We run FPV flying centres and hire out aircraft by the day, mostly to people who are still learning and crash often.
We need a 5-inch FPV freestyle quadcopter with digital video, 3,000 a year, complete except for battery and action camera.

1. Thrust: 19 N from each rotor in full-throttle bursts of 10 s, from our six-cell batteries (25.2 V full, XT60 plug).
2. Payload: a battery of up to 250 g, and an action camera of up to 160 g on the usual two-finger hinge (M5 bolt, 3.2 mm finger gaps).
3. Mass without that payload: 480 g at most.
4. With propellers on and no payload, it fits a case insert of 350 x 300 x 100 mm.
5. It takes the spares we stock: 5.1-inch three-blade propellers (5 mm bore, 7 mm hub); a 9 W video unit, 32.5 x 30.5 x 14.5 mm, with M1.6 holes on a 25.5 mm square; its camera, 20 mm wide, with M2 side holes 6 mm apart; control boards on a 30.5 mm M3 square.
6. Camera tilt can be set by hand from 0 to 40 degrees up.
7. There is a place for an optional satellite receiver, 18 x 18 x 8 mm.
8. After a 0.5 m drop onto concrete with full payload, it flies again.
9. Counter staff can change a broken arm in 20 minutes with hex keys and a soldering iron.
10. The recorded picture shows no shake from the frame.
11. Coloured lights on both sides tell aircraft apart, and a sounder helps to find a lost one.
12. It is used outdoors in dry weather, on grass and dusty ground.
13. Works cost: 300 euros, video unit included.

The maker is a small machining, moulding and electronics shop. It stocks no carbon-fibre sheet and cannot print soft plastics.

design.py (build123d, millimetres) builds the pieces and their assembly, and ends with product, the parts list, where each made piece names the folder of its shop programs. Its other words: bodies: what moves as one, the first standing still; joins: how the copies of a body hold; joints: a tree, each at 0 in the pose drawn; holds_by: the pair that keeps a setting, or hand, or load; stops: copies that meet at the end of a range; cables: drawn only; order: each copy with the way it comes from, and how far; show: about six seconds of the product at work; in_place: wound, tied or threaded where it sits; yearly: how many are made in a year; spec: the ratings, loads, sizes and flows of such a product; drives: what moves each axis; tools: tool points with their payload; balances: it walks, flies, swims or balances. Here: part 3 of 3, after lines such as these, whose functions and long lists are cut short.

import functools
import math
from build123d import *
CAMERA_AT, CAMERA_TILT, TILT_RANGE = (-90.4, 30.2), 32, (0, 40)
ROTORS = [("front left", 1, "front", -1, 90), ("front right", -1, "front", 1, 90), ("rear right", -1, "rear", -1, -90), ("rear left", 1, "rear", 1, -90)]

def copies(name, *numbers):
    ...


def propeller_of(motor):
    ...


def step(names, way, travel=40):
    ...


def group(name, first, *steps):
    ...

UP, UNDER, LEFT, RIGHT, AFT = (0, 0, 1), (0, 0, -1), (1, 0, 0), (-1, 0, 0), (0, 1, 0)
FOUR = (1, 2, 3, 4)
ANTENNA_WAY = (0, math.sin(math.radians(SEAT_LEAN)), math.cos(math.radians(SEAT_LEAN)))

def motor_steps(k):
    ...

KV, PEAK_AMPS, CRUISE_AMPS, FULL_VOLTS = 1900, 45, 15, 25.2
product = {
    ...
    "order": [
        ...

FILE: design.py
        group("cage", ["Camera-1", "Lens-1"], step("@left cheek", LEFT), step("@right cheek", RIGHT), step(copies("Camera screw", 1, 3), LEFT), step(copies("Camera screw", 2, 4), RIGHT)),
        step("@cage", UP, 50), step(copies("Arm screw", 1, 2), UNDER), step("Bumper-1", UNDER), step(copies("Nose screw", 1, 2), UNDER),
        *[each for k in range(4) for each in motor_steps(k)],
        step(copies("Wire cover", *FOUR), UP), step(copies("Stack spacer", *FOUR), UP),
        group("flight controller", "Flight controller-1", step(copies("Upper grommet", *FOUR), UNDER)), step("@flight controller", UP), step(copies("Stack nut", *FOUR), UP),
        step("Heat sink-1", UP), step("Video unit-1", UP), step(copies("Video screw", *FOUR), UNDER),
        group("tail", "Left tail side-1", step(["Antenna seat-1", "Tray-1"], RIGHT), step("Dipole-1", RIGHT, 100), step("Right tail side-1", RIGHT, 100),
              step(copies("Tray screw", 1, 2), LEFT), step(copies("Tray screw", 3, 4), RIGHT), step("Video antenna-1", ANTENNA_WAY), step("Antenna O-ring-1", -Vector(ANTENNA_WAY))),
        step("@tail", UP, 50),
        # Both antennas and the receiver's lead are plugged in before the holder covers the receiver, and each light strip before its guard goes on.
        step("Receiver-1", UP), step("Receiver holder-1", UP), step(copies("Holder screw", 1, 2), UNDER),
        group("left guard", "Left guard-1", step("Light strip-1", RIGHT)), step("@left guard", LEFT, 25), step(copies("Guard screw", 1, 2), LEFT, 15),
        group("right guard", "Right guard-1", step("Light strip-2", LEFT)), step("@right guard", RIGHT, 25), step(copies("Guard screw", 3, 4), RIGHT, 15),
        step("Top plate-1", UP), step(copies("Cage screw", 1, 2) + copies("Top screw", *FOUR), UP),
        step("Front plate-1", UP), step("Camera base-1", UP), step(copies("Base screw", *FOUR), UP), step(["Left pad-1", "Right pad-1"], UP),
        {"put": ["Battery strap-1", "Strap buckle-1"], "in_place": "wound"},
        step(["Battery plug-1", "Plug sheath-1"], UP),    # it came in on the speed controller's leads, and is laid back over the top plate
        step([propeller_of(k) for k in range(4)], UP), step(copies("Propeller nut", *FOUR), UP),
    ],
    "show": [{"move": {"camera tilt": TILT_RANGE[0] - CAMERA_TILT}, "seconds": 0.8}, {"move": {"camera tilt": 0}, "seconds": 0.8}, {"light": True, "seconds": 0.4},
             {"move": {rotor[0]: 360 for rotor in ROTORS}, "seconds": 1.2}, {"move": {rotor[0]: 2520 for rotor in ROTORS}, "seconds": 3, "steady": True}],
    # The mass is without battery; the loads are each rotor's full thrust.
    "spec": {"grams": 423, "volts": FULL_VOLTS, "mates": [["Middle plate-1", "holes 30.5"]],
             "loads": [{"on": f"Motor base-{k + 1}", "newtons": 19, "way": list(UP)} for k in range(4)]},
}
